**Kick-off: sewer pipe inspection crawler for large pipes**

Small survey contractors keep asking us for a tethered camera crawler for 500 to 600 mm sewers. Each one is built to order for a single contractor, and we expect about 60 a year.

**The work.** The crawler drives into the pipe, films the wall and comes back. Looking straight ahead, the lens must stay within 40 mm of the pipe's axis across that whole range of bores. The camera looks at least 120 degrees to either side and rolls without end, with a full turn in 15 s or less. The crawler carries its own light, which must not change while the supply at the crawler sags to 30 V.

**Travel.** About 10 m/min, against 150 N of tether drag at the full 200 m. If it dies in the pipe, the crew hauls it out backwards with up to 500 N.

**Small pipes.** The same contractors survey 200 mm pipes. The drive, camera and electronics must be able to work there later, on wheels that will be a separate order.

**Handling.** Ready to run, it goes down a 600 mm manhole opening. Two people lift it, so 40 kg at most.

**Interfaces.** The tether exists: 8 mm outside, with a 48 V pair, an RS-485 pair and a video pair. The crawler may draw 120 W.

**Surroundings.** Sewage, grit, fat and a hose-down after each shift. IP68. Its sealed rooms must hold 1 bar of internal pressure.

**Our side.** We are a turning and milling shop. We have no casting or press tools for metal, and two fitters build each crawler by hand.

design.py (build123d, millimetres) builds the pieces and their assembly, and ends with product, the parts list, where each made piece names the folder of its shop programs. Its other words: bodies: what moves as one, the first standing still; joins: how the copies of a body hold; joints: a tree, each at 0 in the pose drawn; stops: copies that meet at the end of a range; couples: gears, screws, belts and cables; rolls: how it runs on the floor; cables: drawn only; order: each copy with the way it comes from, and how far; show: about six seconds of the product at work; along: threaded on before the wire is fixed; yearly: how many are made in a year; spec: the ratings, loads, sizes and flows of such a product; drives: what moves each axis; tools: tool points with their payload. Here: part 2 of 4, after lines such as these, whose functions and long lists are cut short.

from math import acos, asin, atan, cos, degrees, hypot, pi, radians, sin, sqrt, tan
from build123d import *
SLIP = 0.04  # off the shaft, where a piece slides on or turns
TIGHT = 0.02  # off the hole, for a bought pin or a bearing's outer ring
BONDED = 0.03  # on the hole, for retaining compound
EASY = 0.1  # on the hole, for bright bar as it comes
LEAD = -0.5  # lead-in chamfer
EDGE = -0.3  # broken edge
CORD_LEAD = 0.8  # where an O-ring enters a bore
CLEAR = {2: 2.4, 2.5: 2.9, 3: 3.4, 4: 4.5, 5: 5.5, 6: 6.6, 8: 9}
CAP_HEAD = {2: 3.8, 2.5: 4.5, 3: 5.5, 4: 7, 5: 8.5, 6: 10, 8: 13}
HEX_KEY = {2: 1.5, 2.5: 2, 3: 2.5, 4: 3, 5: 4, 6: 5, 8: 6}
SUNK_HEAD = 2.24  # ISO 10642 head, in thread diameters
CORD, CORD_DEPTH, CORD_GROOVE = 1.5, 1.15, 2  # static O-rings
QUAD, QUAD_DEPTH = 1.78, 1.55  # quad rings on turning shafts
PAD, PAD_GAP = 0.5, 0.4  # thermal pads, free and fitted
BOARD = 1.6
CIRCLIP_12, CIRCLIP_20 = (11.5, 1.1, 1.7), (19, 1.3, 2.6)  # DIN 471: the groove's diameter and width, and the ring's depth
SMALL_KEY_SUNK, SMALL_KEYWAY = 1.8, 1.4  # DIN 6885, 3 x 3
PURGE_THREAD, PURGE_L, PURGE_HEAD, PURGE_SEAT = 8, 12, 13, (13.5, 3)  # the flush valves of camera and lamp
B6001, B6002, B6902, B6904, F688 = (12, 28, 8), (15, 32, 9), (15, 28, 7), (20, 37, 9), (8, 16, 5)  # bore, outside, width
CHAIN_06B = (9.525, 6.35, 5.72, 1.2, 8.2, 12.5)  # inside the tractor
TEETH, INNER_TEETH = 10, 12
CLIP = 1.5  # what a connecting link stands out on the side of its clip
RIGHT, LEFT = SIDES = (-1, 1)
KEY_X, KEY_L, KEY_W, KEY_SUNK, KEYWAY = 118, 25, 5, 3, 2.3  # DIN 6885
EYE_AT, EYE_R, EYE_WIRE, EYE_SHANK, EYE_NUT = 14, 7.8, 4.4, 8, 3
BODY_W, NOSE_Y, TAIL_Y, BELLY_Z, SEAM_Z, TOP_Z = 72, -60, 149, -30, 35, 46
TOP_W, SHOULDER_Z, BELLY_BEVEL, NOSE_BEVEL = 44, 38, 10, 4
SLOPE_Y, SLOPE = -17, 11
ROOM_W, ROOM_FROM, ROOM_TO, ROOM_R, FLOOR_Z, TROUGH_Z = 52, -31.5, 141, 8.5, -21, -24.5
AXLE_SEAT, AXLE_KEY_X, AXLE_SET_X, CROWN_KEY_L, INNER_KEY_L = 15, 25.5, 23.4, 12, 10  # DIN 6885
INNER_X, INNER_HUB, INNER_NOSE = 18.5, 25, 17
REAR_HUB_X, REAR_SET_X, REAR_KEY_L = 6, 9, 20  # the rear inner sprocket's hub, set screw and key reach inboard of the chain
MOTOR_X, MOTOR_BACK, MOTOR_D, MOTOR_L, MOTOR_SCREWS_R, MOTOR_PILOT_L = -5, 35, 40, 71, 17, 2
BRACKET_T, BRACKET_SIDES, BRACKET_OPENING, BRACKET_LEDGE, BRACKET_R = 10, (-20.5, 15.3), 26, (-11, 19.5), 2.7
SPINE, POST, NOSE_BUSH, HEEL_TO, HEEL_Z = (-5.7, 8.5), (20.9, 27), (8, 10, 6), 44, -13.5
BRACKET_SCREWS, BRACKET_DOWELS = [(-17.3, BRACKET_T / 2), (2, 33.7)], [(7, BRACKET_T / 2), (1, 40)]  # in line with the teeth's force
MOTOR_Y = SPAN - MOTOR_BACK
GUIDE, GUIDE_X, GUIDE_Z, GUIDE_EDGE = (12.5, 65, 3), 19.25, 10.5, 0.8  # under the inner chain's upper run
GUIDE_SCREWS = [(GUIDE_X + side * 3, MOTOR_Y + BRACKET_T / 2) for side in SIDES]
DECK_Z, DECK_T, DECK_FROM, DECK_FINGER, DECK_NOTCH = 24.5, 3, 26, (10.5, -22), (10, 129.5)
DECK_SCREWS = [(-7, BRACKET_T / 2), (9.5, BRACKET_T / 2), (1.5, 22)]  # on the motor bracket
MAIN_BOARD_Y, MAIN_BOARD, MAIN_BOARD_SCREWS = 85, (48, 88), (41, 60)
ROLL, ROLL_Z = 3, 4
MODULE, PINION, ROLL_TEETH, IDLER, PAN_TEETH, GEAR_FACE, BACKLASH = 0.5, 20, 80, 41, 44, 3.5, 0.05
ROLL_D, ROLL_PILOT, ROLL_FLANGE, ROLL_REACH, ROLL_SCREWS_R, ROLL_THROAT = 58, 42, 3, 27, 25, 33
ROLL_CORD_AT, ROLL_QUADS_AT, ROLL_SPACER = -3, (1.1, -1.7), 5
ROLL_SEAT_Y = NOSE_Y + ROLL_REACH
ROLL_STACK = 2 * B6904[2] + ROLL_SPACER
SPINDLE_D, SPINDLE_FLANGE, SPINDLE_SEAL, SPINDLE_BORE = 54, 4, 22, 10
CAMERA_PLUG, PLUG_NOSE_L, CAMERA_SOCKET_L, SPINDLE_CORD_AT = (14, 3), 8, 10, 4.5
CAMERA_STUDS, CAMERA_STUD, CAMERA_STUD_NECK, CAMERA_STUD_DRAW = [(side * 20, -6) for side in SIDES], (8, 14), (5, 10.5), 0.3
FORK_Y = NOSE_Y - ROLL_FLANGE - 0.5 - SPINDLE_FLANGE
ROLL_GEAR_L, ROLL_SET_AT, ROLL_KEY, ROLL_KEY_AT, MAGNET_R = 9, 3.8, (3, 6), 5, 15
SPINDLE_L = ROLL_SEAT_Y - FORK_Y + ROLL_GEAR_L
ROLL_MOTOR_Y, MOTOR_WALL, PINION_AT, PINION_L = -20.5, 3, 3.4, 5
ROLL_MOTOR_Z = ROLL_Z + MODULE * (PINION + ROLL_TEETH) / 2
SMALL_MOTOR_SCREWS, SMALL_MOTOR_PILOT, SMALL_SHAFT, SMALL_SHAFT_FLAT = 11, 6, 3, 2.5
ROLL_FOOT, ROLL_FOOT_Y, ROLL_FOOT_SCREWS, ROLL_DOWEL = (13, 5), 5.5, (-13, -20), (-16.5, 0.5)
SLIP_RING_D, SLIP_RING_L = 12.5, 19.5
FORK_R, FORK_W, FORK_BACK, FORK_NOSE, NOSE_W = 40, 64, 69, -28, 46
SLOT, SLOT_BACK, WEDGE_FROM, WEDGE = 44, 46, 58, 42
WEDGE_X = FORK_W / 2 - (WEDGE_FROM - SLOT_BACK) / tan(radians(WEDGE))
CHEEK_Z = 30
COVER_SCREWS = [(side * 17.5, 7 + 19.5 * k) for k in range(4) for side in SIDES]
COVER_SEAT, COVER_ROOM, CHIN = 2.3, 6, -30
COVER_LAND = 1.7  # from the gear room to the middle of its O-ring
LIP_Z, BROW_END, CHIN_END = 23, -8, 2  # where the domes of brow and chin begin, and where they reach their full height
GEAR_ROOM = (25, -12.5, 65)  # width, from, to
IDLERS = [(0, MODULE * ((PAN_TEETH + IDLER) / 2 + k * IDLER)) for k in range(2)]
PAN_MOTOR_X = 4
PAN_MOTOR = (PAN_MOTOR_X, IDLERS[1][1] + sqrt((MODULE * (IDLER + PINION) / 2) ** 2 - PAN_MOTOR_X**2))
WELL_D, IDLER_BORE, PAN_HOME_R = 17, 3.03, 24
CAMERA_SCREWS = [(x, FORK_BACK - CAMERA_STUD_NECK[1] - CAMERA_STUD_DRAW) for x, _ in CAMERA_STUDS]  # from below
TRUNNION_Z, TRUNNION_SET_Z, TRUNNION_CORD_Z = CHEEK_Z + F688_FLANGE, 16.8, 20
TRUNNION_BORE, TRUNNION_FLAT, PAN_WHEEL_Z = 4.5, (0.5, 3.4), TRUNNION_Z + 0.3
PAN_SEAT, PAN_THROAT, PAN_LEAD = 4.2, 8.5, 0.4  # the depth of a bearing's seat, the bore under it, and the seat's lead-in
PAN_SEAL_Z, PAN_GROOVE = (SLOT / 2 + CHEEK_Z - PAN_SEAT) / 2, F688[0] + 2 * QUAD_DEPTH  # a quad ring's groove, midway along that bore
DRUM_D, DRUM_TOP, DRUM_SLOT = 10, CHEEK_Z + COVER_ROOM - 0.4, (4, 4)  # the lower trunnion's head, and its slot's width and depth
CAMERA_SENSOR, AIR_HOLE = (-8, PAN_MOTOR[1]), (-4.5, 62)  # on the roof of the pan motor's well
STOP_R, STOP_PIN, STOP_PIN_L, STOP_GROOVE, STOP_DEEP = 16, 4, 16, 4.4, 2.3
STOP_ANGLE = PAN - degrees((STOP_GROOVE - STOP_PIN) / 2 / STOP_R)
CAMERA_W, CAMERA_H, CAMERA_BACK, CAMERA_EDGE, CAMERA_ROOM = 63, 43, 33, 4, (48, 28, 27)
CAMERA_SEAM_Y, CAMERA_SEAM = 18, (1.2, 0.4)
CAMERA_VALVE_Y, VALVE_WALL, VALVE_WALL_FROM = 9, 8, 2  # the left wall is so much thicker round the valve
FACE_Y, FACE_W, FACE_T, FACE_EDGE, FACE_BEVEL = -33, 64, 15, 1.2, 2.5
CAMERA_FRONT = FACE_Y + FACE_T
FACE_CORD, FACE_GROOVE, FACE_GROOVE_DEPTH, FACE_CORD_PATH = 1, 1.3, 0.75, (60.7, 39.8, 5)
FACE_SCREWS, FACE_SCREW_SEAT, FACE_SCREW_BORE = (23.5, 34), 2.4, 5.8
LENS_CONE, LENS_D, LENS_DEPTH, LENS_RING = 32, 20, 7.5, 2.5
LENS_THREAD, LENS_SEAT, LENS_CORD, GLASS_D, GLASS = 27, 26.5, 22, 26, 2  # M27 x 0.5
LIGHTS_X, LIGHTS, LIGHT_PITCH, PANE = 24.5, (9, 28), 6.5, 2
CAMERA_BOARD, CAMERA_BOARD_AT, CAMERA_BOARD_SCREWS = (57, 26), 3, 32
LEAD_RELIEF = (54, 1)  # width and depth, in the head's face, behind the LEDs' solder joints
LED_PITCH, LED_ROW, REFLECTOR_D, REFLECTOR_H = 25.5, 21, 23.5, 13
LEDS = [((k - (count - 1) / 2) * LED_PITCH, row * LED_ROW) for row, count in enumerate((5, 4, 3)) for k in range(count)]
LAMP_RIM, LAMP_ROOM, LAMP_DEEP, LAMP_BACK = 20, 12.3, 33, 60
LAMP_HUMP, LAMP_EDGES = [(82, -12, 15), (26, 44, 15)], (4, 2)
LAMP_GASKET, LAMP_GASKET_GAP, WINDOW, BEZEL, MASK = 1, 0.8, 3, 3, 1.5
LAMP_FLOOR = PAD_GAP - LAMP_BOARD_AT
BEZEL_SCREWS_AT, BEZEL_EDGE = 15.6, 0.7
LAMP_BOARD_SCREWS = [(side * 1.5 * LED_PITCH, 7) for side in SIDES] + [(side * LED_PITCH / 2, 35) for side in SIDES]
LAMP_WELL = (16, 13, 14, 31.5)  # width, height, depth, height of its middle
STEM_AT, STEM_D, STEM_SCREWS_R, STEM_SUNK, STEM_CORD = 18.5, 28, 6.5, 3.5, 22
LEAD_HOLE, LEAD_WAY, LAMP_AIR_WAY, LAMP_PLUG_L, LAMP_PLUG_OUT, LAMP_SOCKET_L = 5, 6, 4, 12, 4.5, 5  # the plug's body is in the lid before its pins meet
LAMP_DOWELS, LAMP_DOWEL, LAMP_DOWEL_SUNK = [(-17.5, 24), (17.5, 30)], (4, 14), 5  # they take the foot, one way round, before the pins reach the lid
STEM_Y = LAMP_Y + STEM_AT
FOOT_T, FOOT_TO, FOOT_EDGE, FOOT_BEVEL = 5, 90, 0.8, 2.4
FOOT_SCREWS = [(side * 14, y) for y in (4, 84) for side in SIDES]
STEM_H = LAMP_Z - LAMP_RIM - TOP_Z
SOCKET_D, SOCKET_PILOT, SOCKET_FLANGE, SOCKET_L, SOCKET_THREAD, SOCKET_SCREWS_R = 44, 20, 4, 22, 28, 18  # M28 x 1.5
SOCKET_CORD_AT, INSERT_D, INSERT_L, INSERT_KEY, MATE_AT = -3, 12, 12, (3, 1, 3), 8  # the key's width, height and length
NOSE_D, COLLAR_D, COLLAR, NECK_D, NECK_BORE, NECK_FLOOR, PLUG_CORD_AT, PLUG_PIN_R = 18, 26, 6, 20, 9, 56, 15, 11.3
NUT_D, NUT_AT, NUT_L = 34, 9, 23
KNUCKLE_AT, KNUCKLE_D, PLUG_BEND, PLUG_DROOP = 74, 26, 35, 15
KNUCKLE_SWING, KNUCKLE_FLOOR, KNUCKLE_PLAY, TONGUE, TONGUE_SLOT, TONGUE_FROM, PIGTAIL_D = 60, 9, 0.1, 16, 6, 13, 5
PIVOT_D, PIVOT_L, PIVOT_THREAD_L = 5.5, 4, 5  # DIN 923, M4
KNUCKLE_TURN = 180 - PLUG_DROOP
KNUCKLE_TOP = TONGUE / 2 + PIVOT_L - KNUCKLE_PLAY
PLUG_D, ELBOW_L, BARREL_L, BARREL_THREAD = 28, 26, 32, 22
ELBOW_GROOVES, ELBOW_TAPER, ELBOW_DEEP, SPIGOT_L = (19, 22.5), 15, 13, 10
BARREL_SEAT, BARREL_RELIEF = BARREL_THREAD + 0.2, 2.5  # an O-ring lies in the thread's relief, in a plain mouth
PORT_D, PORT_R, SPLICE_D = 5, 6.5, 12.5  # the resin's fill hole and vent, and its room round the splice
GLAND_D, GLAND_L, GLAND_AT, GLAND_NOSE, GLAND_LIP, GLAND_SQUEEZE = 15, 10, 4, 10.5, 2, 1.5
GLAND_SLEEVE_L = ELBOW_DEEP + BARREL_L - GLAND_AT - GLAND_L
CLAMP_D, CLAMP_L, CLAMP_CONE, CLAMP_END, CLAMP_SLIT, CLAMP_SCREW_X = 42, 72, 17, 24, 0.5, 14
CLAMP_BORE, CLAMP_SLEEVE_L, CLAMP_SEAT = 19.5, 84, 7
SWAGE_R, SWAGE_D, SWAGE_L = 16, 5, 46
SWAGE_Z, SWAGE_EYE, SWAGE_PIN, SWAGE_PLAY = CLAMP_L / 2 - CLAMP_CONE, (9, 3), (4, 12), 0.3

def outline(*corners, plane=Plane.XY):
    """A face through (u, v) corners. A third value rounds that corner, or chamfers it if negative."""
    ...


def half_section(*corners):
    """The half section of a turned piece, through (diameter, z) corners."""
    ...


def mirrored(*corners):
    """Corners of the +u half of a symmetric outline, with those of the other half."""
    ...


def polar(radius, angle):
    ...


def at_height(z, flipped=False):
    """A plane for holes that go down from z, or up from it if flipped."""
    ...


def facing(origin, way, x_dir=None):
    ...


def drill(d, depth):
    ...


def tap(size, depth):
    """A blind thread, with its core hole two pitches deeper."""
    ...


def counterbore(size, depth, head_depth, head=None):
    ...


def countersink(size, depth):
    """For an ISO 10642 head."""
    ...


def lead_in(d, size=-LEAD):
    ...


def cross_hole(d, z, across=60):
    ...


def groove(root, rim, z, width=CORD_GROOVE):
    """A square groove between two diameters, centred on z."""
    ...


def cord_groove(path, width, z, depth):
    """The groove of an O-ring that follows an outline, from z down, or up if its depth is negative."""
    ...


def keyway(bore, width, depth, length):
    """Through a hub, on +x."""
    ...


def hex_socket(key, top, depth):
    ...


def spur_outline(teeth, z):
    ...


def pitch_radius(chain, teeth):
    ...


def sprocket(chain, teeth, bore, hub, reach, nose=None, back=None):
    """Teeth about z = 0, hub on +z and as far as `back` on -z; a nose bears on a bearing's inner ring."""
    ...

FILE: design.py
def keyed_sprocket(set_x, back=None):
    """For the inner chain: keyed, with a set screw on the key.."""
    reach = ROOM_W / 2 - INNER_X
    blank = sprocket(CHAIN_06B, INNER_TEETH, AXLE_SEAT, INNER_HUB, reach, INNER_NOSE, back)
    with BuildPart() as part:
        add(blank)
        keyway(AXLE_SEAT, KEY_W, KEYWAY, back or reach)
        with Locations(facing((INNER_HUB / 2, 0, set_x - INNER_X), (1, 0, 0))):
            drill(3, 5)
    return part.part


def make_inner_sprocket():
    """On the front axle, beside the motor's end. Its set screw is tightened before the chain goes on.."""
    return keyed_sprocket(AXLE_SET_X)


def make_rear_inner_sprocket():
    """It takes its axle inside the closed chain, so its set screw stands in a second hub, clear of the links.."""
    return keyed_sprocket(REAR_SET_X, INNER_X - REAR_HUB_X)


def make_motor_bracket():
    """Bears the bevel pinion on both sides of its teeth: a ball bearing in the wall, and a bush in the post.

    About the motor's axis, y back from the gearbox's face..
    """
    (right, left), (ledge_x, ledge_z), (near, far) = BRACKET_SIDES, BRACKET_LEDGE, SPINE
    lug, boss = GUIDE_X + GUIDE[0] / 2 - MOTOR_X, -NOSE_BUSH[1] / 2 - 2
    with BuildPart() as bracket:
        extrude(outline((right, FLOOR_Z), (left, FLOOR_Z), (left, -GUIDE_Z, BRACKET_R), (lug, -GUIDE_Z), (lug, GUIDE_Z), (left, GUIDE_Z, BRACKET_R), (left, DECK_Z), (ledge_x, DECK_Z),
                        (ledge_x, ledge_z, BRACKET_R), (right, ledge_z), plane=Plane.XZ), -BRACKET_T)
        extrude(outline((near, FLOOR_Z), (far, FLOOR_Z), (far, DECK_Z), (near, DECK_Z), (near, 8, 6.5), (boss, 3, 6.5), (boss, -3, 6.5), (near, -8, 6.5), plane=Plane.XZ), -POST[1])
        extrude(outline((near, FLOOR_Z), (far, FLOOR_Z), (far, HEEL_Z), (near, HEEL_Z), plane=Plane.XZ), -HEEL_TO)
        with BuildSketch(Plane.YZ):  # the pinion's window
            with Locations(((BRACKET_T + POST[0]) / 2, 0)):
                RectangleRounded(POST[0] - BRACKET_T, BRACKET_OPENING + 1, 3.2)
        extrude(amount=far + 1, both=True, mode=Mode.SUBTRACT)
        with Locations(facing((0, 0, 0), (0, -1, 0), (1, 0, 0))):
            drill(B6902[1] + BONDED, MOTOR_PILOT_L + B6902[2])
            lead_in(B6902[1] + BONDED)
            drill(BRACKET_OPENING, POST[0])
            drill(NOSE_BUSH[1], POST[1])
            with PolarLocations(MOTOR_SCREWS_R, 4, 45):
                drill(CLEAR[3], BRACKET_T)
        with Locations(*[facing((x, y, FLOOR_Z), (0, 0, -1)) for x, y in BRACKET_DOWELS]):
            drill(3 + BONDED, 5.5)
            drill(2.8, 7.5)
        with Locations(*[(x, y, DECK_Z) for x, y in BRACKET_SCREWS]):
            drill(CLEAR[4], DECK_Z - FLOOR_Z)
        with Locations(*[(x, y, DECK_Z) for x, y in DECK_SCREWS]):
            tap(3, 6)
        with Locations(*[(x - MOTOR_X, y - MOTOR_Y, GUIDE_Z) for x, y in GUIDE_SCREWS]):
            tap(2, 6)
    return bracket.part


def make_chain_guide():
    """Carries the slack of the inner chain's upper run. In the tractor's plan.."""
    width, length, thickness = GUIDE
    with BuildPart() as guide:
        with BuildSketch():
            with Locations((GUIDE_X, MOTOR_Y + BRACKET_T - length / 2)):
                RectangleRounded(width, length, 2)
        extrude(amount=thickness)
        chamfer(guide.edges().group_by(Axis.Z)[-1], GUIDE_EDGE)
        with Locations(*[(x, y, thickness) for x, y in GUIDE_SCREWS]):
            countersink(2, thickness)
    return guide.part


def make_deck():
    """Shuts chain and gears off from the board and the leads, and takes the board's heat. In the tractor's plan.."""
    side, end, (finger_x, finger_y), (notch, notch_y) = ROOM_W / 2 - 0.5, ROOM_TO - 0.5, DECK_FINGER, DECK_NOTCH
    with BuildPart() as deck:
        extrude(outline((-side, DECK_FROM, 2), (finger_x, DECK_FROM, 2), (finger_x, finger_y, 2), (side, finger_y, 2), (side, end, ROOM_R), (notch / 2, end, 1), (notch / 2, notch_y, 3),
                        (-notch / 2, notch_y, 3), (-notch / 2, end, 1), (-side, end, ROOM_R)), DECK_T)
        with Locations(*[(MOTOR_X + x, MOTOR_Y + y, DECK_T) for x, y in DECK_SCREWS]):
            countersink(3, DECK_T)
        with Locations((0, MAIN_BOARD_Y, DECK_T)), GridLocations(*MAIN_BOARD_SCREWS, 2, 2):
            drill(3, DECK_T)
    return deck.part


def make_roll_bracket():
    """Holds the roll motor, the slip ring's stator and the home switch."""
    half, foot, (foot_l, foot_t) = 8.5, min(ROLL_FOOT_SCREWS) - 3.5, ROLL_FOOT
    with BuildPart() as bracket:
        top, tread = ROLL_MOTOR_Z + 8, FLOOR_Z + foot_t
        extrude(outline((half, FLOOR_Z), (half, top, 5), (-half, top, 5), (-half, tread, 3.5), (foot, tread), (foot, FLOOR_Z), plane=Plane.XZ), MOTOR_WALL)
        with Locations((foot, -MOTOR_WALL, FLOOR_Z)):
            Box(half - foot, foot_l, foot_t, align=Align.MIN)
        with Locations(facing((0, -MOTOR_WALL, ROLL_MOTOR_Z), (0, -1, 0), (1, 0, 0))):
            drill(SMALL_MOTOR_PILOT, MOTOR_WALL)
            with GridLocations(SMALL_MOTOR_SCREWS, 0, 2, 1):
                countersink(2, MOTOR_WALL)
        with Locations(*[facing((0, 0, z), (0, 1, 0)) for z in (ROLL_Z, ROLL_Z - MAGNET_R)]):
            drill(5, MOTOR_WALL)
        with BuildSketch(Plane.XY.offset(FLOOR_Z)):  # it slides into mesh until the end of this slot meets its dowel
            with Locations((ROLL_DOWEL[0], ROLL_DOWEL[1] - foot_l / 2)):
                SlotCenterToCenter(foot_l, 3.1, rotation=90)
        extrude(amount=foot_t, mode=Mode.SUBTRACT)
        with Locations(*[(x, ROLL_FOOT_Y, tread) for x in ROLL_FOOT_SCREWS]):
            drill(CLEAR[3], foot_t)
    return bracket.part


def make_roll_housing():
    """z forward from the body's nose.."""
    pilot, floor, bore, seat = ROLL_PILOT - SLIP, ROLL_STACK - ROLL_REACH, SPINDLE_SEAL + 0.2, B6904[1] - TIGHT
    with BuildPart() as housing:
        revolve(half_section((seat, -ROLL_REACH, LEAD), (pilot, -ROLL_REACH, -0.8), (pilot, 0), (ROLL_D, 0, EDGE), (ROLL_D, ROLL_FLANGE, EDGE), (bore, ROLL_FLANGE, EDGE),
                             (bore, floor + 0.5, EDGE), (ROLL_THROAT, floor + 0.5), (ROLL_THROAT, floor), (seat, floor)))
        groove(ROLL_PILOT - 2 * CORD_DEPTH, ROLL_PILOT, ROLL_CORD_AT)
        for z in ROLL_QUADS_AT:
            groove(SPINDLE_SEAL, SPINDLE_SEAL + 2 * QUAD_DEPTH, z)
        with Locations(at_height(ROLL_FLANGE)), PolarLocations(ROLL_SCREWS_R, 4, 45):
            countersink(3, ROLL_FLANGE)
    return housing.part


def spacer(bore, outside):
    with BuildPart() as part:
        revolve(half_section((bore, 0, EDGE), (outside, 0, EDGE), (outside, ROLL_SPACER, EDGE), (bore, ROLL_SPACER, EDGE)))
    return part.part


def make_roll_spacer():
    """Holds the outer rings of the two bearings apart.."""
    return spacer(ROLL_THROAT, B6904[1] - EASY)


def make_spindle_spacer():
    """Holds their inner rings apart.."""
    return spacer(B6904[0] + EASY, B6904[0] + 5)


def make_roll_spindle():
    """Slides through its bearings, and a circlip behind them keeps it in the hull. It holds the camera's socket in front and the slip ring behind."""
    shoulder, d, seat_to = ROLL_SEAT_Y - ROLL_STACK - FORK_Y, B6904[0] - TIGHT, ROLL_SEAT_Y - FORK_Y
    socket_to, ring_from = PLUG_NOSE_L + CAMERA_SOCKET_L, SPINDLE_L - SLIP_RING_L
    with BuildPart() as spindle:
        revolve(half_section((SLIP_RING_D, 0, -CORD_LEAD), (SPINDLE_D, 0, EDGE), (SPINDLE_D, SPINDLE_FLANGE, EDGE), (SPINDLE_SEAL, SPINDLE_FLANGE), (SPINDLE_SEAL, shoulder - 0.8), (SPINDLE_SEAL - 0.6, shoulder),
                             (d, shoulder), (d, SPINDLE_L, LEAD), (SLIP_RING_D, SPINDLE_L, EDGE), (SLIP_RING_D, ring_from), (SPINDLE_BORE, ring_from), (SPINDLE_BORE, socket_to), (SLIP_RING_D, socket_to)))
        with Locations(*[(*at, SPINDLE_FLANGE) for at in CAMERA_STUDS]):
            countersink(4, SPINDLE_FLANGE)
        groove(CIRCLIP_20[0], B6904[0], seat_to + CIRCLIP_20[1] / 2, CIRCLIP_20[1])
        with BuildSketch(Plane.XZ.offset(SMALL_KEY_SUNK - B6904[0] / 2)):
            with Locations((0, seat_to + ROLL_KEY_AT)):
                SlotOverall(ROLL_KEY[1], ROLL_KEY[0], rotation=90)
        extrude(amount=-ROLL_KEY[0], mode=Mode.SUBTRACT)
    return spindle.part


def make_camera_stud():
    """A cone-point screw bears on the far flank of its neck, and draws the camera onto the spindle. z into the fork.."""
    (d, length), (neck, at) = CAMERA_STUD, CAMERA_STUD_NECK
    flank = (d - SLIP - neck) / 2
    with BuildPart() as stud:
        revolve(half_section((0, 0), (d - SLIP, 0, EDGE), (d - SLIP, at - flank), (neck, at, 0.5), (d - SLIP, at + flank), (d - SLIP, length, LEAD), (0, length)))
        with Locations(at_height(0, True)):
            tap(4, 7)
    return stud.part


def make_roll_gear():
    """Keyed, with a set screw on the key."""
    hub, face, teeth_at, bore = 28, CIRCLIP_20[1], ROLL_GEAR_L - GEAR_FACE, B6904[0]
    with BuildPart() as gear:
        extrude(spur_outline(ROLL_TEETH, teeth_at), GEAR_FACE)
        revolve(half_section((0, face), (hub, face, EDGE), (hub, teeth_at), (0, teeth_at)))
        revolve(half_section((0, face), (bore + 1, face), (bore, face + 0.5), (bore, ROLL_GEAR_L - 0.5), (bore + 1, ROLL_GEAR_L), (0, ROLL_GEAR_L)), mode=Mode.SUBTRACT)
        keyway(bore, ROLL_KEY[0], SMALL_KEYWAY, ROLL_GEAR_L)
        with Locations(facing((hub / 2, 0, ROLL_SET_AT), (1, 0, 0))):
            drill(3, 4)
        with Locations((-MAGNET_R, 0, ROLL_GEAR_L)):
            drill(3.1, 2.1)
    return gear.part


def flatted(play, z=0):
    """The section of a camera motor's shaft, with its flat toward +x."""
    with BuildSketch(Plane.XY.offset(z)) as sketch:
        Circle((SMALL_SHAFT + play) / 2)
        with Locations((SMALL_SHAFT_FLAT - (SMALL_SHAFT - play) / 2, 0)):
            Rectangle(SMALL_SHAFT, SMALL_SHAFT, align=(Align.MIN, Align.CENTER), mode=Mode.SUBTRACT)
    return sketch.sketch


def make_pinion():
    """Bonded on the flatted 3 mm shaft of a gear motor.."""
    with BuildPart() as pinion:
        extrude(spur_outline(PINION, 0), PINION_L)
        extrude(flatted(SLIP), PINION_L, mode=Mode.SUBTRACT)
    return pinion.part


def circuit_board(size, corner, holes, thickness=BOARD):
    with BuildPart() as board:
        with BuildSketch():
            RectangleRounded(*size, corner)
            for d, places in holes:
                with Locations(*places):
                    Circle(d / 2, mode=Mode.SUBTRACT)
        extrude(amount=thickness)
    return board.part


def grid(size):
    return [(u * size[0] / 2, v * size[1] / 2) for v in SIDES for u in SIDES]


def make_main_board():
    return circuit_board(MAIN_BOARD, 3, [(3.2, grid(MAIN_BOARD_SCREWS))])


def make_board_pad():
    """Leads the main board's heat to the deck, and insulates its copper.."""
    return circuit_board(MAIN_BOARD, 3, [(CLEAR[3], grid(MAIN_BOARD_SCREWS))], PAD)


# ================================================================ camera

def cheek_plan(z, nose=FORK_NOSE):
    return outline(*mirrored((NOSE_W / 2, nose, 2), (NOSE_W / 2, -14, 7), (FORK_W / 2, -5), (FORK_W / 2, FORK_BACK)), plane=Plane.XY.offset(z))


def chin_plan(z):
    return outline(*mirrored((FORK_W / 2, CHIN, 8), (FORK_W / 2, FORK_BACK)), plane=Plane.XY.offset(z))


def dome(nose, full, up=1):
    """The side view of a cheek with its cover: it rises in an arc from its lip to its full height."""
    with BuildSketch() as sketch:
        with BuildLine():
            sides = Polyline((nose - 0.5, up * LIP_Z), (nose - 0.5, 0), (FORK_BACK + 1, 0), (FORK_BACK + 1, up * (FORK_R + 1)), (full, up * (FORK_R + 1)))
            TangentArc(sides @ 1, sides @ 0, tangent=(-1, 0))
        make_face()
    return sketch.sketch


def gear_room(grown=0, z=0):
    width, start, end = GEAR_ROOM
    return outline(*mirrored((width / 2 + grown, start - grown, 12 + grown), (width / 2 + grown, end + grown, WELL_D / 2 + grown)), plane=Plane.XY.offset(z))


def cover_cord_path(grown=0):
    return gear_room(COVER_LAND + grown)


def face_cord_path(grown=0):
    width, height, corner = FACE_CORD_PATH
    with BuildSketch() as sketch:
        RectangleRounded(width + 2 * grown, height + 2 * grown, corner + grown)
    return sketch.sketch


def barrel():
    """The cylinder about the roll axis that the fork and its covers are cut from."""
    with BuildSketch(Plane.XZ) as sketch:
        Circle(FORK_R)
    return sketch.sketch


def make_fork():
    wall = CHEEK_Z - SLOT / 2
    with BuildPart() as fork:
        extrude(cheek_plan(0), CHEEK_Z)
        extrude(chin_plan(0), -CHEEK_Z)
        with BuildSketch(Plane.YZ):
            add(dome(FORK_NOSE, BROW_END))
            add(dome(CHIN, CHIN_END, -1))
        extrude(amount=FORK_W, both=True, mode=Mode.INTERSECT)
        extrude(barrel(), FORK_BACK + 1, both=True, mode=Mode.INTERSECT)
        extrude(outline(*mirrored((FORK_W, FACE_Y), (FORK_W, WEDGE_FROM), (FORK_W / 2, WEDGE_FROM), (WEDGE_X, SLOT_BACK))), SLOT / 2, both=True, mode=Mode.SUBTRACT)
        with Locations(at_height(CHEEK_Z), at_height(-CHEEK_Z, True)):
            drill(F688[1] + BONDED, PAN_SEAT)
            lead_in(F688[1] + BONDED, PAN_LEAD)
        for side in SIDES:
            groove(F688[0], PAN_GROOVE, side * PAN_SEAL_Z)
        with Locations(at_height(CHEEK_Z)):
            drill(PAN_THROAT, 2 * CHEEK_Z)
            with Locations(AIR_HOLE):
                drill(2, MOTOR_WALL)
            with Locations(*IDLERS):
                drill(3 - TIGHT, wall - 2.6)
                drill(2.8, wall - 1.6)
            with Locations(PAN_MOTOR):
                drill(SMALL_MOTOR_PILOT, MOTOR_WALL)
                with GridLocations(0, SMALL_MOTOR_SCREWS, 1, 2):
                    countersink(2, MOTOR_WALL)
        with BuildSketch(Plane.XY.offset(-CHEEK_Z)):  # the pan motor's well
            with Locations((0, PAN_MOTOR[1])):
                SlotCenterToCenter(2 * PAN_MOTOR_X, WELL_D)
        extrude(amount=2 * CHEEK_Z - MOTOR_WALL, mode=Mode.SUBTRACT)
        with Locations(facing((0, STOP_R, -CHEEK_Z), (0, 0, -1))):
            drill(STOP_PIN + BONDED, wall)
        with Locations(facing((0, PAN_HOME_R, -CHEEK_Z), (0, 0, -1))):  # for the pan's home switch
            drill(5, wall - 1)
        with Locations(*[facing((x, y, side * CHEEK_Z), (0, 0, side)) for x, y in COVER_SCREWS for side in SIDES]):
            tap(2.5, 4.5)
        with Locations(facing((0, FORK_BACK, 0), (0, 1, 0), (-1, 0, 0))):  # the camera's plug and the seats of the spindle's studs
            drill(*CAMERA_PLUG)
            drill(SPINDLE_BORE, 8)
            with Locations(*CAMERA_STUDS):
                drill(CAMERA_STUD[0], CAMERA_STUD[1] + 0.5)
                drill(CAMERA_STUD[0] - 0.2, CAMERA_STUD[1] + 1)
                lead_in(CAMERA_STUD[0])
        with Locations(*[facing((x, y, -CHEEK_Z), (0, 0, -1)) for x, y in CAMERA_SCREWS]):
            drill(CLEAR[4], 11)
            drill(4, CHEEK_Z + CAMERA_STUDS[0][1])
    return fork.part


def cheek_cover(plan, side_view, key_holes=()):
    """In the camera's own measures."""
    with BuildPart() as cover:
        extrude(plan, FORK_R - CHEEK_Z + 1)
        extrude(barrel(), FORK_BACK + 1, both=True, mode=Mode.INTERSECT)
        with BuildSketch(Plane.YZ):
            add(side_view)
        extrude(amount=FORK_W, both=True, mode=Mode.INTERSECT)
        extrude(gear_room(z=CHEEK_Z), COVER_ROOM, mode=Mode.SUBTRACT)
        cord_groove(cover_cord_path, CORD_GROOVE, CHEEK_Z, -CORD_DEPTH)
        for x, y in key_holes:
            with Locations((x, y, FORK_R)):
                drill(CLEAR[4], FORK_R - CHEEK_Z)
        with Locations(*[(x, y, FORK_R) for x, y in COVER_SCREWS]):
            counterbore(2.5, FORK_R - CHEEK_Z, FORK_R - CHEEK_Z - COVER_SEAT)
    return cover.part


def make_gear_cover():
    return cheek_cover(cheek_plan(CHEEK_Z), dome(FORK_NOSE, BROW_END))


def make_wire_cover():
    return cheek_cover(chin_plan(CHEEK_Z), dome(CHIN, CHIN_END), CAMERA_SCREWS)


def trunnion_stem():
    """The part of a trunnion that slides by hand through bearing and seal into the head, with the O-ring's groove and the set screw's flat."""
    d, end = F688[0], CAMERA_ROOM[1] / 2
    revolve(half_section((0, end), (d - SLIP, end, EDGE), (d - SLIP, TRUNNION_Z - F688[2] - 0.5), (d - TIGHT, TRUNNION_Z - F688[2]), (d - TIGHT, TRUNNION_Z),
                         (DRUM_D, TRUNNION_Z), (DRUM_D, PAN_WHEEL_Z), (0, PAN_WHEEL_Z)))
    groove(d - 1.5, d, TRUNNION_CORD_Z, 1.5)
    with Locations((0, TRUNNION_FLAT[0] - d / 2, TRUNNION_SET_Z)):
        Box(d, 1, TRUNNION_FLAT[1], align=(Align.CENTER, Align.MAX, Align.CENTER), mode=Mode.SUBTRACT)


def make_pan_shaft():
    """The upper trunnion, with the last wheel of the pan train.."""
    with BuildPart() as shaft:
        trunnion_stem()
        extrude(spur_outline(PAN_TEETH, PAN_WHEEL_Z), GEAR_FACE)
    return shaft.part


def make_trunnion():
    """The lower one, hollow for the camera's lead. Its head is the drum of the lead's coil, which leaves by the slot.."""
    with BuildPart() as trunnion:
        trunnion_stem()
        revolve(half_section((0, PAN_WHEEL_Z), (DRUM_D, PAN_WHEEL_Z), (DRUM_D, DRUM_TOP, EDGE), (0, DRUM_TOP)))
        with Locations(at_height(DRUM_TOP)):
            drill(TRUNNION_BORE, DRUM_TOP)
            Cone(0, 4, 4, align=(Align.CENTER, Align.CENTER, Align.MAX), mode=Mode.SUBTRACT)
            Box(DRUM_SLOT[0], 2 * DRUM_D, 2 * DRUM_SLOT[1], mode=Mode.SUBTRACT)
        with Locations(at_height(CAMERA_ROOM[1] / 2, True)):
            lead_in(TRUNNION_BORE, CORD_LEAD)
    return trunnion.part


def make_idler():
    """z from the cheek.."""
    teeth_at, top = PAN_WHEEL_Z - CHEEK_Z, CHEEK_Z + COVER_ROOM - CHEEK_Z - 0.3
    with BuildPart() as idler:
        extrude(spur_outline(IDLER, teeth_at), GEAR_FACE)
        revolve(half_section((0, 0), (7, 0, EDGE), (7, top, EDGE), (0, top)))
        with Locations(at_height(top)):
            drill(IDLER_BORE, top)
    return idler.part


CAMERA_VALVE = facing((CAMERA_W / 2, CAMERA_VALVE_Y, 0), (1, 0, 0))


def make_camera_head():
    width, height, back = CAMERA_ROOM
    with BuildPart() as head:
        extrude(outline(*mirrored((CAMERA_W / 2, CAMERA_FRONT), (CAMERA_W / 2, CAMERA_BACK, 14))), CAMERA_H / 2, both=True)
        fillet([e for e in head.edges() if abs(e.center().Z) > CAMERA_H / 2 - 0.1 and e.center().Y > CAMERA_FRONT + 1], CAMERA_EDGE)
        with Locations((0, CAMERA_SEAM_Y, 0)), GridLocations(CAMERA_W, 0, 2, 1):
            Box(2 * CAMERA_SEAM[1], CAMERA_SEAM[0], CAMERA_H, mode=Mode.SUBTRACT)
        for floor, less in ((VALVE_WALL_FROM, 0), (back, VALVE_WALL)):
            with BuildSketch(Plane.XZ.offset(-floor)):
                with Locations((-less / 2, 0)):
                    RectangleRounded(width - less, height, 6.5)
            extrude(amount=floor - CAMERA_FRONT, mode=Mode.SUBTRACT)
        with Locations(CAMERA_VALVE):
            drill(*PURGE_SEAT)
            drill(PURGE_THREAD, CAMERA_W / 2)
        with BuildSketch(Plane.XZ.offset(-CAMERA_FRONT)):
            RectangleRounded(LEAD_RELIEF[0], height, 3.5)
        extrude(amount=-LEAD_RELIEF[1], mode=Mode.SUBTRACT)
        with Locations(at_height(CAMERA_H / 2)):
            drill(F688[0], CAMERA_H)
        with Locations(at_height(CAMERA_H / 2), at_height(-CAMERA_H / 2, True)):
            lead_in(F688[0])
        with BuildSketch(Plane.XY.offset(-CAMERA_H / 2)):  # its ends meet the stop pin
            SlotArc(Edge.make_circle(STOP_R, start_angle=90 - STOP_ANGLE, end_angle=90 + STOP_ANGLE), STOP_GROOVE)
        extrude(amount=STOP_DEEP, mode=Mode.SUBTRACT)
        with Locations(facing((0, PAN_HOME_R, -CAMERA_H / 2), (0, 0, -1))):  # for a magnet
            drill(3.1, 2.1)
        with Locations(facing((0, CAMERA_FRONT, 0), (0, -1, 0), (1, 0, 0))):
            with GridLocations(*FACE_SCREWS, 2, 2):
                tap(2.5, 8.5)
            with GridLocations(0, 2 * TRUNNION_SET_Z, 1, 2):
                drill(3, -CAMERA_FRONT)
                drill(CLEAR[3], 6)
    return head.part

def make_faceplate():
    """z forward from its back."""
    seat = FACE_T - LENS_DEPTH
    with BuildPart() as plate:
        with BuildSketch():
            RectangleRounded(FACE_W, CAMERA_H, 6)
        extrude(amount=FACE_T)
        chamfer(plate.edges().group_by(Axis.Z)[-1], FACE_EDGE)
        extrude(outline(*mirrored((FACE_W / 2, 0), (FACE_W / 2, FACE_T, -FACE_BEVEL)), plane=Plane.XZ), CAMERA_H, both=True, mode=Mode.INTERSECT)
        revolve(half_section((0, 0), (LENS_D, 0), (LENS_D, seat), (LENS_SEAT, seat), (LENS_SEAT, seat + 1), (LENS_THREAD, seat + 1),
                             (LENS_THREAD, FACE_T - (LENS_CONE - LENS_THREAD) / 2), (LENS_CONE, FACE_T), (0, FACE_T)), mode=Mode.SUBTRACT)
        groove(LENS_CORD, LENS_SEAT, seat, 2 * CORD_DEPTH)  # the water presses the O-ring against its inner wall
        cord_groove(face_cord_path, FACE_GROOVE, 0, -FACE_GROOVE_DEPTH)
        with BuildSketch():
            RectangleRounded(CAMERA_BOARD[0] + 1, CAMERA_BOARD[1] + 1, 3.5)
        extrude(amount=CAMERA_BOARD_AT, mode=Mode.SUBTRACT)
        for shrink, depth in ((0, PANE + 0.2), (2, FACE_T - CAMERA_BOARD_AT)):
            with BuildSketch(Plane.XY.offset(FACE_T)):
                with GridLocations(2 * LIGHTS_X, 0, 2, 1):
                    SlotOverall(LIGHTS[1] - shrink, LIGHTS[0] - shrink, rotation=90)
            extrude(amount=-depth, mode=Mode.SUBTRACT)
        with Locations(at_height(FACE_T)), GridLocations(*FACE_SCREWS, 2, 2):
            counterbore(2.5, FACE_T, FACE_SCREW_SEAT, FACE_SCREW_BORE)
        with Locations(at_height(CAMERA_BOARD_AT, True)), GridLocations(CAMERA_BOARD_SCREWS, 0, 2, 1):
            tap(2, 5.6)
    return plate.part


def make_lens_ring():
    """Screwed down on the glass by hand."""
    with BuildPart() as ring:
        revolve(half_section((LENS_D, 0), (LENS_THREAD, 0, EDGE), (LENS_THREAD, LENS_RING), (LENS_D, LENS_RING, LEAD)))
        with Locations(at_height(LENS_RING)), PolarLocations((LENS_D + LENS_THREAD) / 4, 2):
            drill(1.2, 1.2)  # for a pin spanner
    return ring.part


def make_light_pane():
    with BuildPart() as pane:
        with BuildSketch():
            SlotOverall(LIGHTS[1] - 0.3, LIGHTS[0] - 0.3, rotation=90)
        extrude(amount=PANE)
    return pane.part


def make_camera_board():
    return circuit_board(CAMERA_BOARD, 3, [(LENS_D - 1, [(0, 0)]), (2.2, [(side * CAMERA_BOARD_SCREWS / 2, 0) for side in SIDES])])


# ================================================================ lamp (z forward from the housing's face, y up)

LAMP_CORNERS = [LEDS[0], LEDS[4], LEDS[11], LEDS[9]]
LAMP_VALVE = facing((0, LAMP_WELL[3] - 2, -LAMP_BACK), (0, 0, -1))


def lamp_outline(rim, z=0):
    """The outline that lies `rim` outside the middles of the corner reflectors."""
    with BuildSketch(Plane.XY.offset(z)) as sketch:
        Polygon(*LAMP_CORNERS, align=None)
        offset(amount=rim)
    return sketch.sketch


def bezel_screws():
    """Eight, each outside the gap between two reflectors."""
    places = []
    for a, b in ((1, 2), (2, 3), (4, 8), (8, 11), (11, 10), (10, 9), (9, 5), (5, 0)):
        along = (Vector(LEDS[b]) - Vector(LEDS[a])).normalized()
        spot = (Vector(LEDS[a]) + Vector(LEDS[b])) / 2 + Vector(along.Y, -along.X) * BEZEL_SCREWS_AT
        places.append((spot.X, spot.Y))
    return places


def make_lamp_housing():
    width, height, depth, middle = LAMP_WELL
    with BuildPart() as housing:
        extrude(lamp_outline(LAMP_RIM), -LAMP_DEEP)
        extrude(outline(*mirrored(*LAMP_HUMP), plane=Plane.XY.offset(-LAMP_DEEP)), LAMP_DEEP - LAMP_BACK)
        fillet(housing.edges().group_by(Axis.Z)[0], LAMP_EDGES[0])
        fillet(housing.faces().filter_by(Plane.XY).filter_by(lambda f: abs(f.center().Z + LAMP_DEEP) < 0.1)[0].outer_wire().edges(), LAMP_EDGES[1])
        extrude(lamp_outline(LAMP_ROOM), -MASK, mode=Mode.SUBTRACT)
        extrude(lamp_outline(LAMP_ROOM - 1), -LAMP_FLOOR, mode=Mode.SUBTRACT)
        with BuildSketch(Plane.XY.offset(-LAMP_FLOOR)):  # for the board's socket
            with Locations((0, middle)):
                RectangleRounded(width, height, 4.5)
        extrude(amount=-depth, mode=Mode.SUBTRACT)
        with Locations(LAMP_VALVE):
            drill(*PURGE_SEAT)
            tap(PURGE_THREAD, PURGE_SEAT[1] + PURGE_L + 1)
            drill(LAMP_AIR_WAY, LAMP_BACK - LAMP_FLOOR)
        with Locations(*bezel_screws()):
            tap(3, 6.5)
        with Locations(*[(x, y, -LAMP_FLOOR) for x, y in LAMP_BOARD_SCREWS]):
            tap(3, 5.5)
        with Locations(facing((0, -LAMP_RIM, -STEM_AT), (0, -1, 0), (1, 0, 0))):
            drill(LEAD_WAY, LAMP_RIM + middle)
            with PolarLocations(STEM_SCREWS_R, 4, 45):
                tap(3, 6.5)
    return housing.part


def lamp_plate(rim, opening, thickness):
    with BuildPart() as plate:
        with BuildSketch():
            add(lamp_outline(rim))
            if opening:
                add(lamp_outline(opening), mode=Mode.SUBTRACT)
            with Locations(*bezel_screws()):
                Circle(CLEAR[3] / 2, mode=Mode.SUBTRACT)
        extrude(amount=thickness)
    return plate.part


def make_lamp_gasket():
    return lamp_plate(LAMP_RIM - 0.2, LAMP_ROOM + 0.1, LAMP_GASKET)


def make_lamp_window():
    return lamp_plate(LAMP_RIM - 0.2, 0, WINDOW)


def make_lamp_bezel():
    with BuildSketch() as opening:
        add(lamp_outline(LAMP_ROOM + 1.2))
        corners = list(opening.vertices())
        with Locations(*bezel_screws()):
            Circle(4.6, mode=Mode.SUBTRACT)
        fillet([v for v in opening.vertices() if all(v.distance(c) > 0.01 for c in corners)], 6)
    with BuildPart() as bezel:
        extrude(lamp_outline(LAMP_RIM), BEZEL)
        chamfer(bezel.edges().group_by(Axis.Z)[-1], BEZEL_EDGE)
        extrude(opening.sketch, BEZEL, mode=Mode.SUBTRACT)
        with Locations(*[(x, y, BEZEL) for x, y in bezel_screws()]):
            countersink(3, BEZEL)
    return bezel.part


def make_reflector_mask():
    """Spaces the reflectors, and hides the board between them."""
    with BuildPart() as mask:
        with BuildSketch():
            add(lamp_outline(LAMP_ROOM - 0.2))
            with Locations(*LEDS):
                Circle(REFLECTOR_D / 2 - 1, mode=Mode.SUBTRACT)
        extrude(amount=MASK)
    return mask.part


def make_lamp_board():
    with BuildPart() as board:
        with BuildSketch():
            add(lamp_outline(LAMP_ROOM - 1.3))
            with Locations(*LAMP_BOARD_SCREWS):
                Circle(1.6, mode=Mode.SUBTRACT)
        extrude(amount=BOARD)
    return board.part


def make_thermal_pad():
    """Leads the board's heat to the housing, and insulates its copper.."""
    width, height, _, middle = LAMP_WELL
    with BuildPart() as pad:
        with BuildSketch():
            add(lamp_outline(LAMP_ROOM - 1.3))
            with Locations((0, middle)):
                RectangleRounded(width - 1, height - 1, 4, mode=Mode.SUBTRACT)
            with Locations(*LAMP_BOARD_SCREWS):
                Circle(CLEAR[3] / 2, mode=Mode.SUBTRACT)
        extrude(amount=PAD)
    return pad.part


def make_lamp_foot():
    """About its stem, z up from the lid."""
    ring, start, end = (STEM_CORD + CORD) / 2, SLOPE_Y - STEM_Y, FOOT_TO - STEM_Y
    with BuildPart() as foot:
        extrude(outline(*mirrored((TOP_W / 2, start, 1), (TOP_W / 2, end, 1))), FOOT_T)
        chamfer(foot.edges().group_by(Axis.Z)[-1], FOOT_EDGE)
        extrude(outline((start, 0), (end, 0), (end, FOOT_T, -FOOT_BEVEL), (start, FOOT_T, -FOOT_BEVEL), plane=Plane.YZ), TOP_W, both=True, mode=Mode.INTERSECT)
        Cylinder(STEM_D / 2, STEM_H, align=(Align.CENTER, Align.CENTER, Align.MIN))
        for z in (0, STEM_H):  # for O-rings
            groove(2 * ring - CORD_GROOVE - 0.1, 2 * ring + CORD_GROOVE + 0.1, z, 2 * CORD_DEPTH)
        with Locations(at_height(0, True)):
            drill(LEAD_HOLE, STEM_H)
            with PolarLocations(STEM_SCREWS_R, 4, 45):
                counterbore(3, STEM_H, STEM_SUNK)
        with Locations(*[(x, y - STEM_Y, FOOT_T) for x, y in FOOT_SCREWS]):
            drill(CLEAR[4], FOOT_T)
        with Locations(*[facing((x, y - STEM_Y, 0), (0, 0, -1)) for x, y in LAMP_DOWELS]):
            drill(LAMP_DOWEL[0] + EASY, FOOT_T)
            lead_in(LAMP_DOWEL[0] + EASY)
    return foot.part


# ================================================================ tether (z back from the body's tail)

def insert_key(z, length, angle=0, play=0):
    """The key of a contact insert, or with play its keyway; it lies on +y, turned by an angle."""
    width, height, _ = INSERT_KEY
    with BuildSketch(Plane.XY.offset(z).rotated((0, 0, angle))) as sketch:
        with Locations((0, INSERT_D / 2 + height - width)):
            SlotCenterToCenter(width, width + play, rotation=90)
    extrude(sketch.sketch, length, mode=Mode.SUBTRACT if play else Mode.ADD)


def make_socket_shell():
    """Its pins lie deep inside it.."""
    wall, pilot = TAIL_Y - ROOM_TO, SOCKET_PILOT - SLIP
    with BuildPart() as shell:
        revolve(half_section((10, -wall, LEAD), (pilot, -wall, -0.8), (pilot, 0), (SOCKET_D, 0, EDGE), (SOCKET_D, SOCKET_FLANGE, EDGE), (SOCKET_THREAD, SOCKET_FLANGE), (SOCKET_THREAD, SOCKET_L, -1),
                             (NOSE_D, SOCKET_L, -0.8), (NOSE_D, MATE_AT), (INSERT_D, MATE_AT, EDGE), (INSERT_D, MATE_AT - INSERT_L), (10, MATE_AT - INSERT_L)))
        groove(SOCKET_PILOT - 2 * CORD_DEPTH, SOCKET_PILOT, SOCKET_CORD_AT)
        groove(SOCKET_THREAD - 2.4, SOCKET_THREAD, SOCKET_FLANGE + 1.5, 3)
        with Locations(at_height(SOCKET_FLANGE)), PolarLocations(SOCKET_SCREWS_R, 4, 45):
            countersink(3, SOCKET_FLANGE)
        insert_key(MATE_AT, -INSERT_KEY[2], KNUCKLE_TURN, EASY)
        with Locations((*polar(PLUG_PIN_R, KNUCKLE_TURN + 90), SOCKET_L)):  # for the pin that clocks the plug before its contacts meet
            drill(2 - TIGHT, 3)
            drill(1.8, 4)
    return shell.part


def make_plug_neck():
    """Its slotted tongue is the inner half of the knuckle, whose axis lies along y. Two flats on the tongue end the swing."""
    start, end = MATE_AT + 0.3, KNUCKLE_AT + KNUCKLE_FLOOR
    stop = Vector(0, KNUCKLE_AT) + Vector(polar(KNUCKLE_FLOOR, 90 - KNUCKLE_SWING))
    flank = stop + Vector(polar(NECK_D / 2, -KNUCKLE_SWING))
    with BuildPart() as neck:
        revolve(half_section((INSERT_D, start, EDGE), (NOSE_D - SLIP, start, LEAD), (NOSE_D - SLIP, SOCKET_L), (COLLAR_D, SOCKET_L, EDGE), (COLLAR_D, SOCKET_L + COLLAR, EDGE), (NECK_D, SOCKET_L + COLLAR),
                             (NECK_D, end), (PIGTAIL_D + 0.2, end), (PIGTAIL_D + 0.2, NECK_FLOOR), (NECK_BORE, NECK_FLOOR), (NECK_BORE, MATE_AT + INSERT_L), (INSERT_D, MATE_AT + INSERT_L)))
        groove(NOSE_D - 2 * CORD_DEPTH, NOSE_D, PLUG_CORD_AT)
        with BuildSketch(Plane.XZ):
            with BuildLine():
                ThreePointArc(stop, (0, end - 0.4), (-stop.X, stop.Y))
                Polyline(stop, flank, (flank.X, end + 1), (-flank.X, end + 1), (-flank.X, flank.Y), (-stop.X, stop.Y))
            make_face()
        extrude(amount=NECK_D, both=True, mode=Mode.SUBTRACT)
        with Locations((0, 0, KNUCKLE_AT - TONGUE_FROM)):
            Box(COLLAR_D, TONGUE_SLOT, 2 * TONGUE_FROM, align=(Align.CENTER, Align.CENTER, Align.MIN), mode=Mode.SUBTRACT)
            with GridLocations(0, TONGUE + NECK_D, 1, 2):
                Box(COLLAR_D, NECK_D, 2 * TONGUE_FROM, align=(Align.CENTER, Align.CENTER, Align.MIN), mode=Mode.SUBTRACT)
        with Locations(facing((0, TONGUE / 2, KNUCKLE_AT), (0, 1, 0))):
            drill(4, TONGUE)
        insert_key(start, INSERT_KEY[2], play=EASY)
        with Locations((0, PLUG_PIN_R, SOCKET_L + COLLAR)):
            drill(2.1, COLLAR)
    return neck.part


def make_plug_nut():
    """Knurled outside.."""
    lip = SOCKET_L + COLLAR - NUT_AT
    with BuildPart() as nut:
        revolve(half_section((SOCKET_THREAD, 0), (NUT_D, 0, -1), (NUT_D, NUT_L, -1), (NECK_D + 0.5, NUT_L, EDGE), (NECK_D + 0.5, lip, EDGE), (SOCKET_THREAD + 0.5, lip), (SOCKET_THREAD + 0.5, lip - 4), (SOCKET_THREAD, lip - 4)))
    return nut.part


def make_plug_elbow():
    """The forked half of the knuckle. About the middle of its ball, z along the barrel; it swings about y.

    Two ports in the fork's floor open into the splice's room, inside and outside the gland sleeve: one to fill it, one to vent it.
    """
    with BuildPart() as elbow:
        with BuildSketch(Plane.XZ):
            with BuildLine():
                ball = CenterArc((0, 0), KNUCKLE_D / 2, -90, 90)
                Polyline(ball @ 1, (PLUG_D / 2, ELBOW_TAPER), (PLUG_D / 2, ELBOW_L - 0.5), (PLUG_D / 2 - 0.5, ELBOW_L), (0, ELBOW_L), ball @ 0)
            make_face()
        revolve()
        for z in ELBOW_GROOVES:
            groove(PLUG_D - 1.2, PLUG_D + 1, z, 1.5)
        with Locations(at_height(ELBOW_L)):
            drill(BARREL_THREAD, ELBOW_DEEP)
            drill(BARREL_SEAT, BARREL_RELIEF)
            lead_in(BARREL_SEAT)
            drill(PIGTAIL_D + 0.2, ELBOW_L)
            with PolarLocations(PORT_R, 2):
                drill(PORT_D, ELBOW_L)
        groove(BARREL_THREAD, BARREL_THREAD + 0.5, ELBOW_L - ELBOW_DEEP + 1.5, 3)
        with Locations((0, 0, KNUCKLE_FLOOR)):
            Box(2 * PLUG_D, TONGUE + 2 * KNUCKLE_PLAY, PLUG_D, align=(Align.CENTER, Align.CENTER, Align.MAX), mode=Mode.SUBTRACT)
        with Locations(*[facing((0, side * PLUG_D / 2, 0), (0, side, 0)) for side in SIDES]):
            drill(10, PLUG_D / 2 - KNUCKLE_TOP)
            drill(PIVOT_D, PLUG_D / 2)
    return elbow.part


def make_plug_barrel():
    with BuildPart() as shell:
        revolve(half_section((GLAND_D, -SPIGOT_L, LEAD), (BARREL_THREAD, -SPIGOT_L, -1), (BARREL_THREAD, 0), (PLUG_D, 0, LEAD), (PLUG_D, BARREL_L, 5), (GLAND_NOSE, BARREL_L, LEAD),
                             (GLAND_NOSE, BARREL_L - GLAND_AT), (GLAND_D, BARREL_L - GLAND_AT)))
        groove(BARREL_SEAT - 2 * CORD_DEPTH, BARREL_THREAD, -BARREL_RELIEF / 2, BARREL_RELIEF)
    return shell.part


def make_gland_sleeve():
    """Stands in the elbow, and squeezes the tether's seal as the barrel is screwed home. Resin passes its cross hole.."""
    lip = GLAND_SLEEVE_L - GLAND_LIP
    with BuildPart() as sleeve:
        revolve(half_section((SPLICE_D, 0, EDGE), (GLAND_D - SLIP, 0, EDGE), (GLAND_D - SLIP, GLAND_SLEEVE_L, EDGE), (GLAND_NOSE, GLAND_SLEEVE_L, EDGE), (GLAND_NOSE, lip), (SPLICE_D, lip)))
        cross_hole(4, 3.5)
    return sleeve.part


def make_clamp_half():
    """Two alike grip the tether's sleeve: each has one screw's seat and one thread. The lanyards' eyes swing on pins between them, into line with the ropes."""
    end, top, room = CLAMP_L / 2, CLAMP_D / 2, SWAGE_EYE[0] / 2 + SWAGE_PLAY
    with BuildPart() as half:
        revolve(half_section((CLAMP_BORE, -end, LEAD), (CLAMP_END, -end), (CLAMP_D, CLAMP_CONE - end), (CLAMP_D, end - CLAMP_CONE), (CLAMP_END + 2, end), (CLAMP_BORE, end, LEAD)))
        split(bisect_by=Plane.XZ.offset(-CLAMP_SLIT / 2), keep=Keep.BOTTOM)
        with Locations(facing((CLAMP_SCREW_X, top, 0), (0, 1, 0))):
            counterbore(5, top, top - CLAMP_SEAT)
        with Locations(facing((-CLAMP_SCREW_X, CLAMP_SLIT / 2, 0), (0, -1, 0))):
            tap(5, 10)
        with BuildSketch(Plane.XZ):
            with Locations((0, SWAGE_Z - room + end / 2)), GridLocations(2 * (SWAGE_R - room) + top, 0, 2, 1):
                RectangleRounded(top, end, room)
        extrude(amount=-SWAGE_D / 2 - SWAGE_PLAY, mode=Mode.SUBTRACT)
        with Locations(*[facing((side * SWAGE_R, 0, SWAGE_Z), (0, -1, 0)) for side in SIDES]):
            drill(SWAGE_PIN[0] + EASY, SWAGE_PIN[1] / 2 + SWAGE_PLAY)
    return half.part


# ================================================================ bought parts

def cap_screw(size, length):
    with BuildPart() as screw:
        revolve(half_section((0, -length), (size, -length, -0.12 * size), (size, 0), (CAP_HEAD[size], 0), (CAP_HEAD[size], size, -0.1 * size), (0, size)))
        hex_socket(HEX_KEY[size], size, 0.55 * size)
    return screw.part


def sunk_screw(size, length):
    head = SUNK_HEAD * size
    with BuildPart() as screw:
        revolve(half_section((0, -length), (size, -length, -0.1 * size), (size, (size - head) / 2), (head, 0), (0, 0)))
        hex_socket(round(0.65 * size, 1), 0, 0.44 * size)
    return screw.part


def pan_screw(size, length, head, high):
    with BuildPart() as screw:
        revolve(half_section((0, -length), (size, -length, -0.12 * size), (size, 0), (head, 0), (head, high, 0.55 * high), (0, high)))
        with Locations((0, 0, high)), PolarLocations(0, 2, 45, 180):
            Box(0.55 * head, 0.12 * head, high, mode=Mode.SUBTRACT)
    return screw.part


def button_screw(size, length):
    high = 0.55 * size
    with BuildPart() as screw:
        revolve(half_section((0, -length), (size, -length, -0.12 * size), (size, 0), (1.9 * size, 0), (1.9 * size, 0.15 * high), (1.6 * size, 0.6 * high), (0.8 * size, high), (0, high)))
        hex_socket(2 * size / 3, high, 0.65 * high)
    return screw.part


def make_knuckle_screw():
    """z from its shoulder's foot."""
    with BuildPart() as screw:
        revolve(half_section((0, -PIVOT_THREAD_L), (4, -PIVOT_THREAD_L, LEAD), (4, 0), (PIVOT_D - SLIP, 0), (PIVOT_D - SLIP, PIVOT_L), (8.5, PIVOT_L), (8.5, PIVOT_L + 2.4, 0.5), (0, PIVOT_L + 2.4)))
        with Locations((0, 0, PIVOT_L + 2.4)):
            Box(9, 1, 2.4, mode=Mode.SUBTRACT)
    return screw.part


def make_camera_screw():
    """z from the apex of its cone."""
    with BuildPart() as screw:
        revolve(half_section((0, 0.2), (0.4, 0.2), (4, 2), (4, 8.2), (0, 8.2)))
        hex_socket(2, 8.2, 2.5)
    return screw.part


def make_eye_nut():
    with BuildPart() as nut:
        with BuildSketch():
            RegularPolygon(5, 6, major_radius=False)
        extrude(amount=EYE_NUT)
        revolve(half_section((6, 0), (10, 0), (12, 0.8), (12, EYE_NUT - 0.8), (10, EYE_NUT), (6, EYE_NUT)), mode=Mode.INTERSECT)
    return nut.part


def set_screw(size, length):
    with BuildPart() as screw:
        revolve(half_section((0, -length), (size, -length, -0.12 * size), (size, 0), (0, 0)))
        hex_socket(size / 2, 0, 0.39 * length)
    return screw.part


def dowel(d, length):
    with BuildPart() as pin:
        revolve(half_section((0, 0), (d, 0, -0.1 * d), (d, length, -0.1 * d), (0, length)))
    return pin.part


def ring(bore, outside, length):
    with BuildPart() as part:
        revolve(half_section((bore, 0), (outside, 0), (outside, length), (bore, length)))
    return part.part


def o_ring(bore, cord):
    with BuildPart() as part:
        Torus((bore + cord) / 2, cord / 2)
    return part.part


def stretched_ring(seat, cord, stretch):
    """An O-ring that grips its seat: the outside as it lies there, thinned by the stretch, and the bore at its free size."""
    fitted = cord * sqrt(1 - stretch / (seat + cord))
    middle = ((seat + fitted) / 2, 0)
    with BuildPart() as part:
        with BuildSketch(Plane.XZ):
            with Locations(middle):
                Ellipse((fitted + stretch) / 2, fitted / 2)
                Rectangle(cord, cord, align=(Align.MIN, Align.CENTER), mode=Mode.SUBTRACT)
            with BuildLine():
                tread = CenterArc(middle, fitted / 2, -90, 180)
                Line(tread @ 1, tread @ 0)
            make_face()
        revolve()
    return part.part


def inner_ring(size):
    bore, outside, width = size
    land = bore + 0.32 * (outside - bore)
    with BuildPart() as part:
        revolve(half_section((bore, 0, EDGE), (land, 0), (land, width), (bore, width, EDGE)))
    return part.part


def outer_ring(size, flange=0):
    """With the seals, which lie a little below its faces."""
    bore, outside, width = size
    seal, land = bore + 0.32 * (outside - bore) + 0.2, outside - 0.25 * (outside - bore)
    top = [(outside, width - flange), (outside + 2, width - flange), (outside + 2, width)] if flange else [(outside, width, EDGE)]
    with BuildPart() as part:
        revolve(half_section((seal, 0.3), (land, 0.3), (land, 0), (outside, 0, EDGE), *top, (land, width), (land, width - 0.3), (seal, width - 0.3)))
    return part.part


def laid_cord(plan, d):
    """An O-ring as it lies along an outline."""
    path = plan.face().outer_wire()
    with BuildPart() as cord:
        with BuildSketch(Plane(path @ 0, z_dir=path % 0)):
            Circle(d / 2)
        sweep(path=path)
    return cord.part


def parallel_key(width, length, square_end=False):
    """DIN 6885 form A, or form AB with its square end on -z. It stands on x = 0."""
    with BuildPart() as key:
        with BuildSketch(Plane.YZ):
            SlotOverall(length - 0.1, width, rotation=90)
            if square_end:
                Rectangle(width, length / 2, align=(Align.CENTER, Align.MAX))
        extrude(amount=width)
    return key.part


def circlip(root, width, depth):
    """DIN 471, in the middle of a groove that begins at z = 0."""
    with BuildPart() as clip:
        with BuildSketch(Plane.XY.offset(0.05)):
            with Locations((0.2 * depth, 0)):
                Circle(root / 2 + 0.8 * depth)
            with Locations((-root / 2 - 1.55, 0)), GridLocations(0, 4, 1, 2):
                Circle(1.7)
                Circle(0.8, mode=Mode.SUBTRACT)
            Circle(root / 2, mode=Mode.SUBTRACT)
            Rectangle(root, 0.8, align=(Align.MAX, Align.CENTER), mode=Mode.SUBTRACT)
        extrude(amount=width - 0.1)
    return clip.part


def make_eye_bolt():
    with BuildPart() as bolt:
        revolve(half_section((0, -EYE_SHANK), (6, -EYE_SHANK, -0.7), (6, 6), (0, 6)))
        with Locations((0, 0, EYE_AT)):
            Torus(EYE_R, EYE_WIRE / 2, rotation=(90, 0, 0))
    return bolt.part


def roller_chain(chain, teeth, centres, phase, clip, sag=0):
    """Round two equal sprockets, at the origin and on +x, whose rollers lie at `phase`. It sags toward -y, and `clip` is the side of its connecting link's clip, or None if it is riveted."""
    pitch, roller, inner, plate, high, pin = chain
    step, count = 360 / teeth, round(centres / pitch)
    first = phase + step * round((90 - phase) / step)
    wraps = [[Vector(polar(pitch_radius(chain, teeth), first + 180 * end + step * k)) + Vector(end * centres, 0) for k in range(teeth // 2 + 1)] for end in (0, 1)]
    rollers = []
    for wrap, following in zip(wraps, reversed(wraps)):
        rollers += wrap + [wrap[-1] + (following[0] - wrap[-1]) * (k / count) - Vector(0, sag * sin(pi * k / count) ** 2) for k in range(1, count)]
    links = [Pos((a + b) / 2) * Rot(Z=-(b - a).get_signed_angle(Vector(1, 0), Vector(0, 0, 1))) for a, b in zip(rollers, rollers[1:] + rollers[:1])]
    with BuildSketch() as link:
        with BuildLine():
            eye = [Vector(pitch / 2, 0) + Vector(polar(high / 2, a)) for a in (-120, 0, 120)]
            ThreePointArc(*eye)
            ThreePointArc(eye[2], (0, 0.37 * high), -eye[0])
            ThreePointArc(*[-p for p in eye])
            ThreePointArc(-eye[2], (0, -0.37 * high), eye[0])
        make_face()
    with BuildPart() as part:
        for layer in (0, 1):
            with BuildSketch(*[Plane.XY.offset(side * (inner / 2 + (layer + 0.5) * plate + 0.1 * layer)) for side in SIDES]):
                with Locations(*links[layer::2]):
                    add(link.sketch)
            extrude(amount=plate / 2, both=True)
        with Locations(*rollers):
            Cylinder(roller / 2, inner)
            Cylinder(0.26 * roller, pin)
        if clip:
            with Locations(links[(teeth // 2 + 2) | 1] * Pos(Z=clip * pin / 2)):
                with GridLocations(pitch, 0, 2, 1):
                    Cylinder(0.26 * roller, 2 * CLIP)
                Box(pitch + roller, 0.6 * high, 0.6)
    return part.part
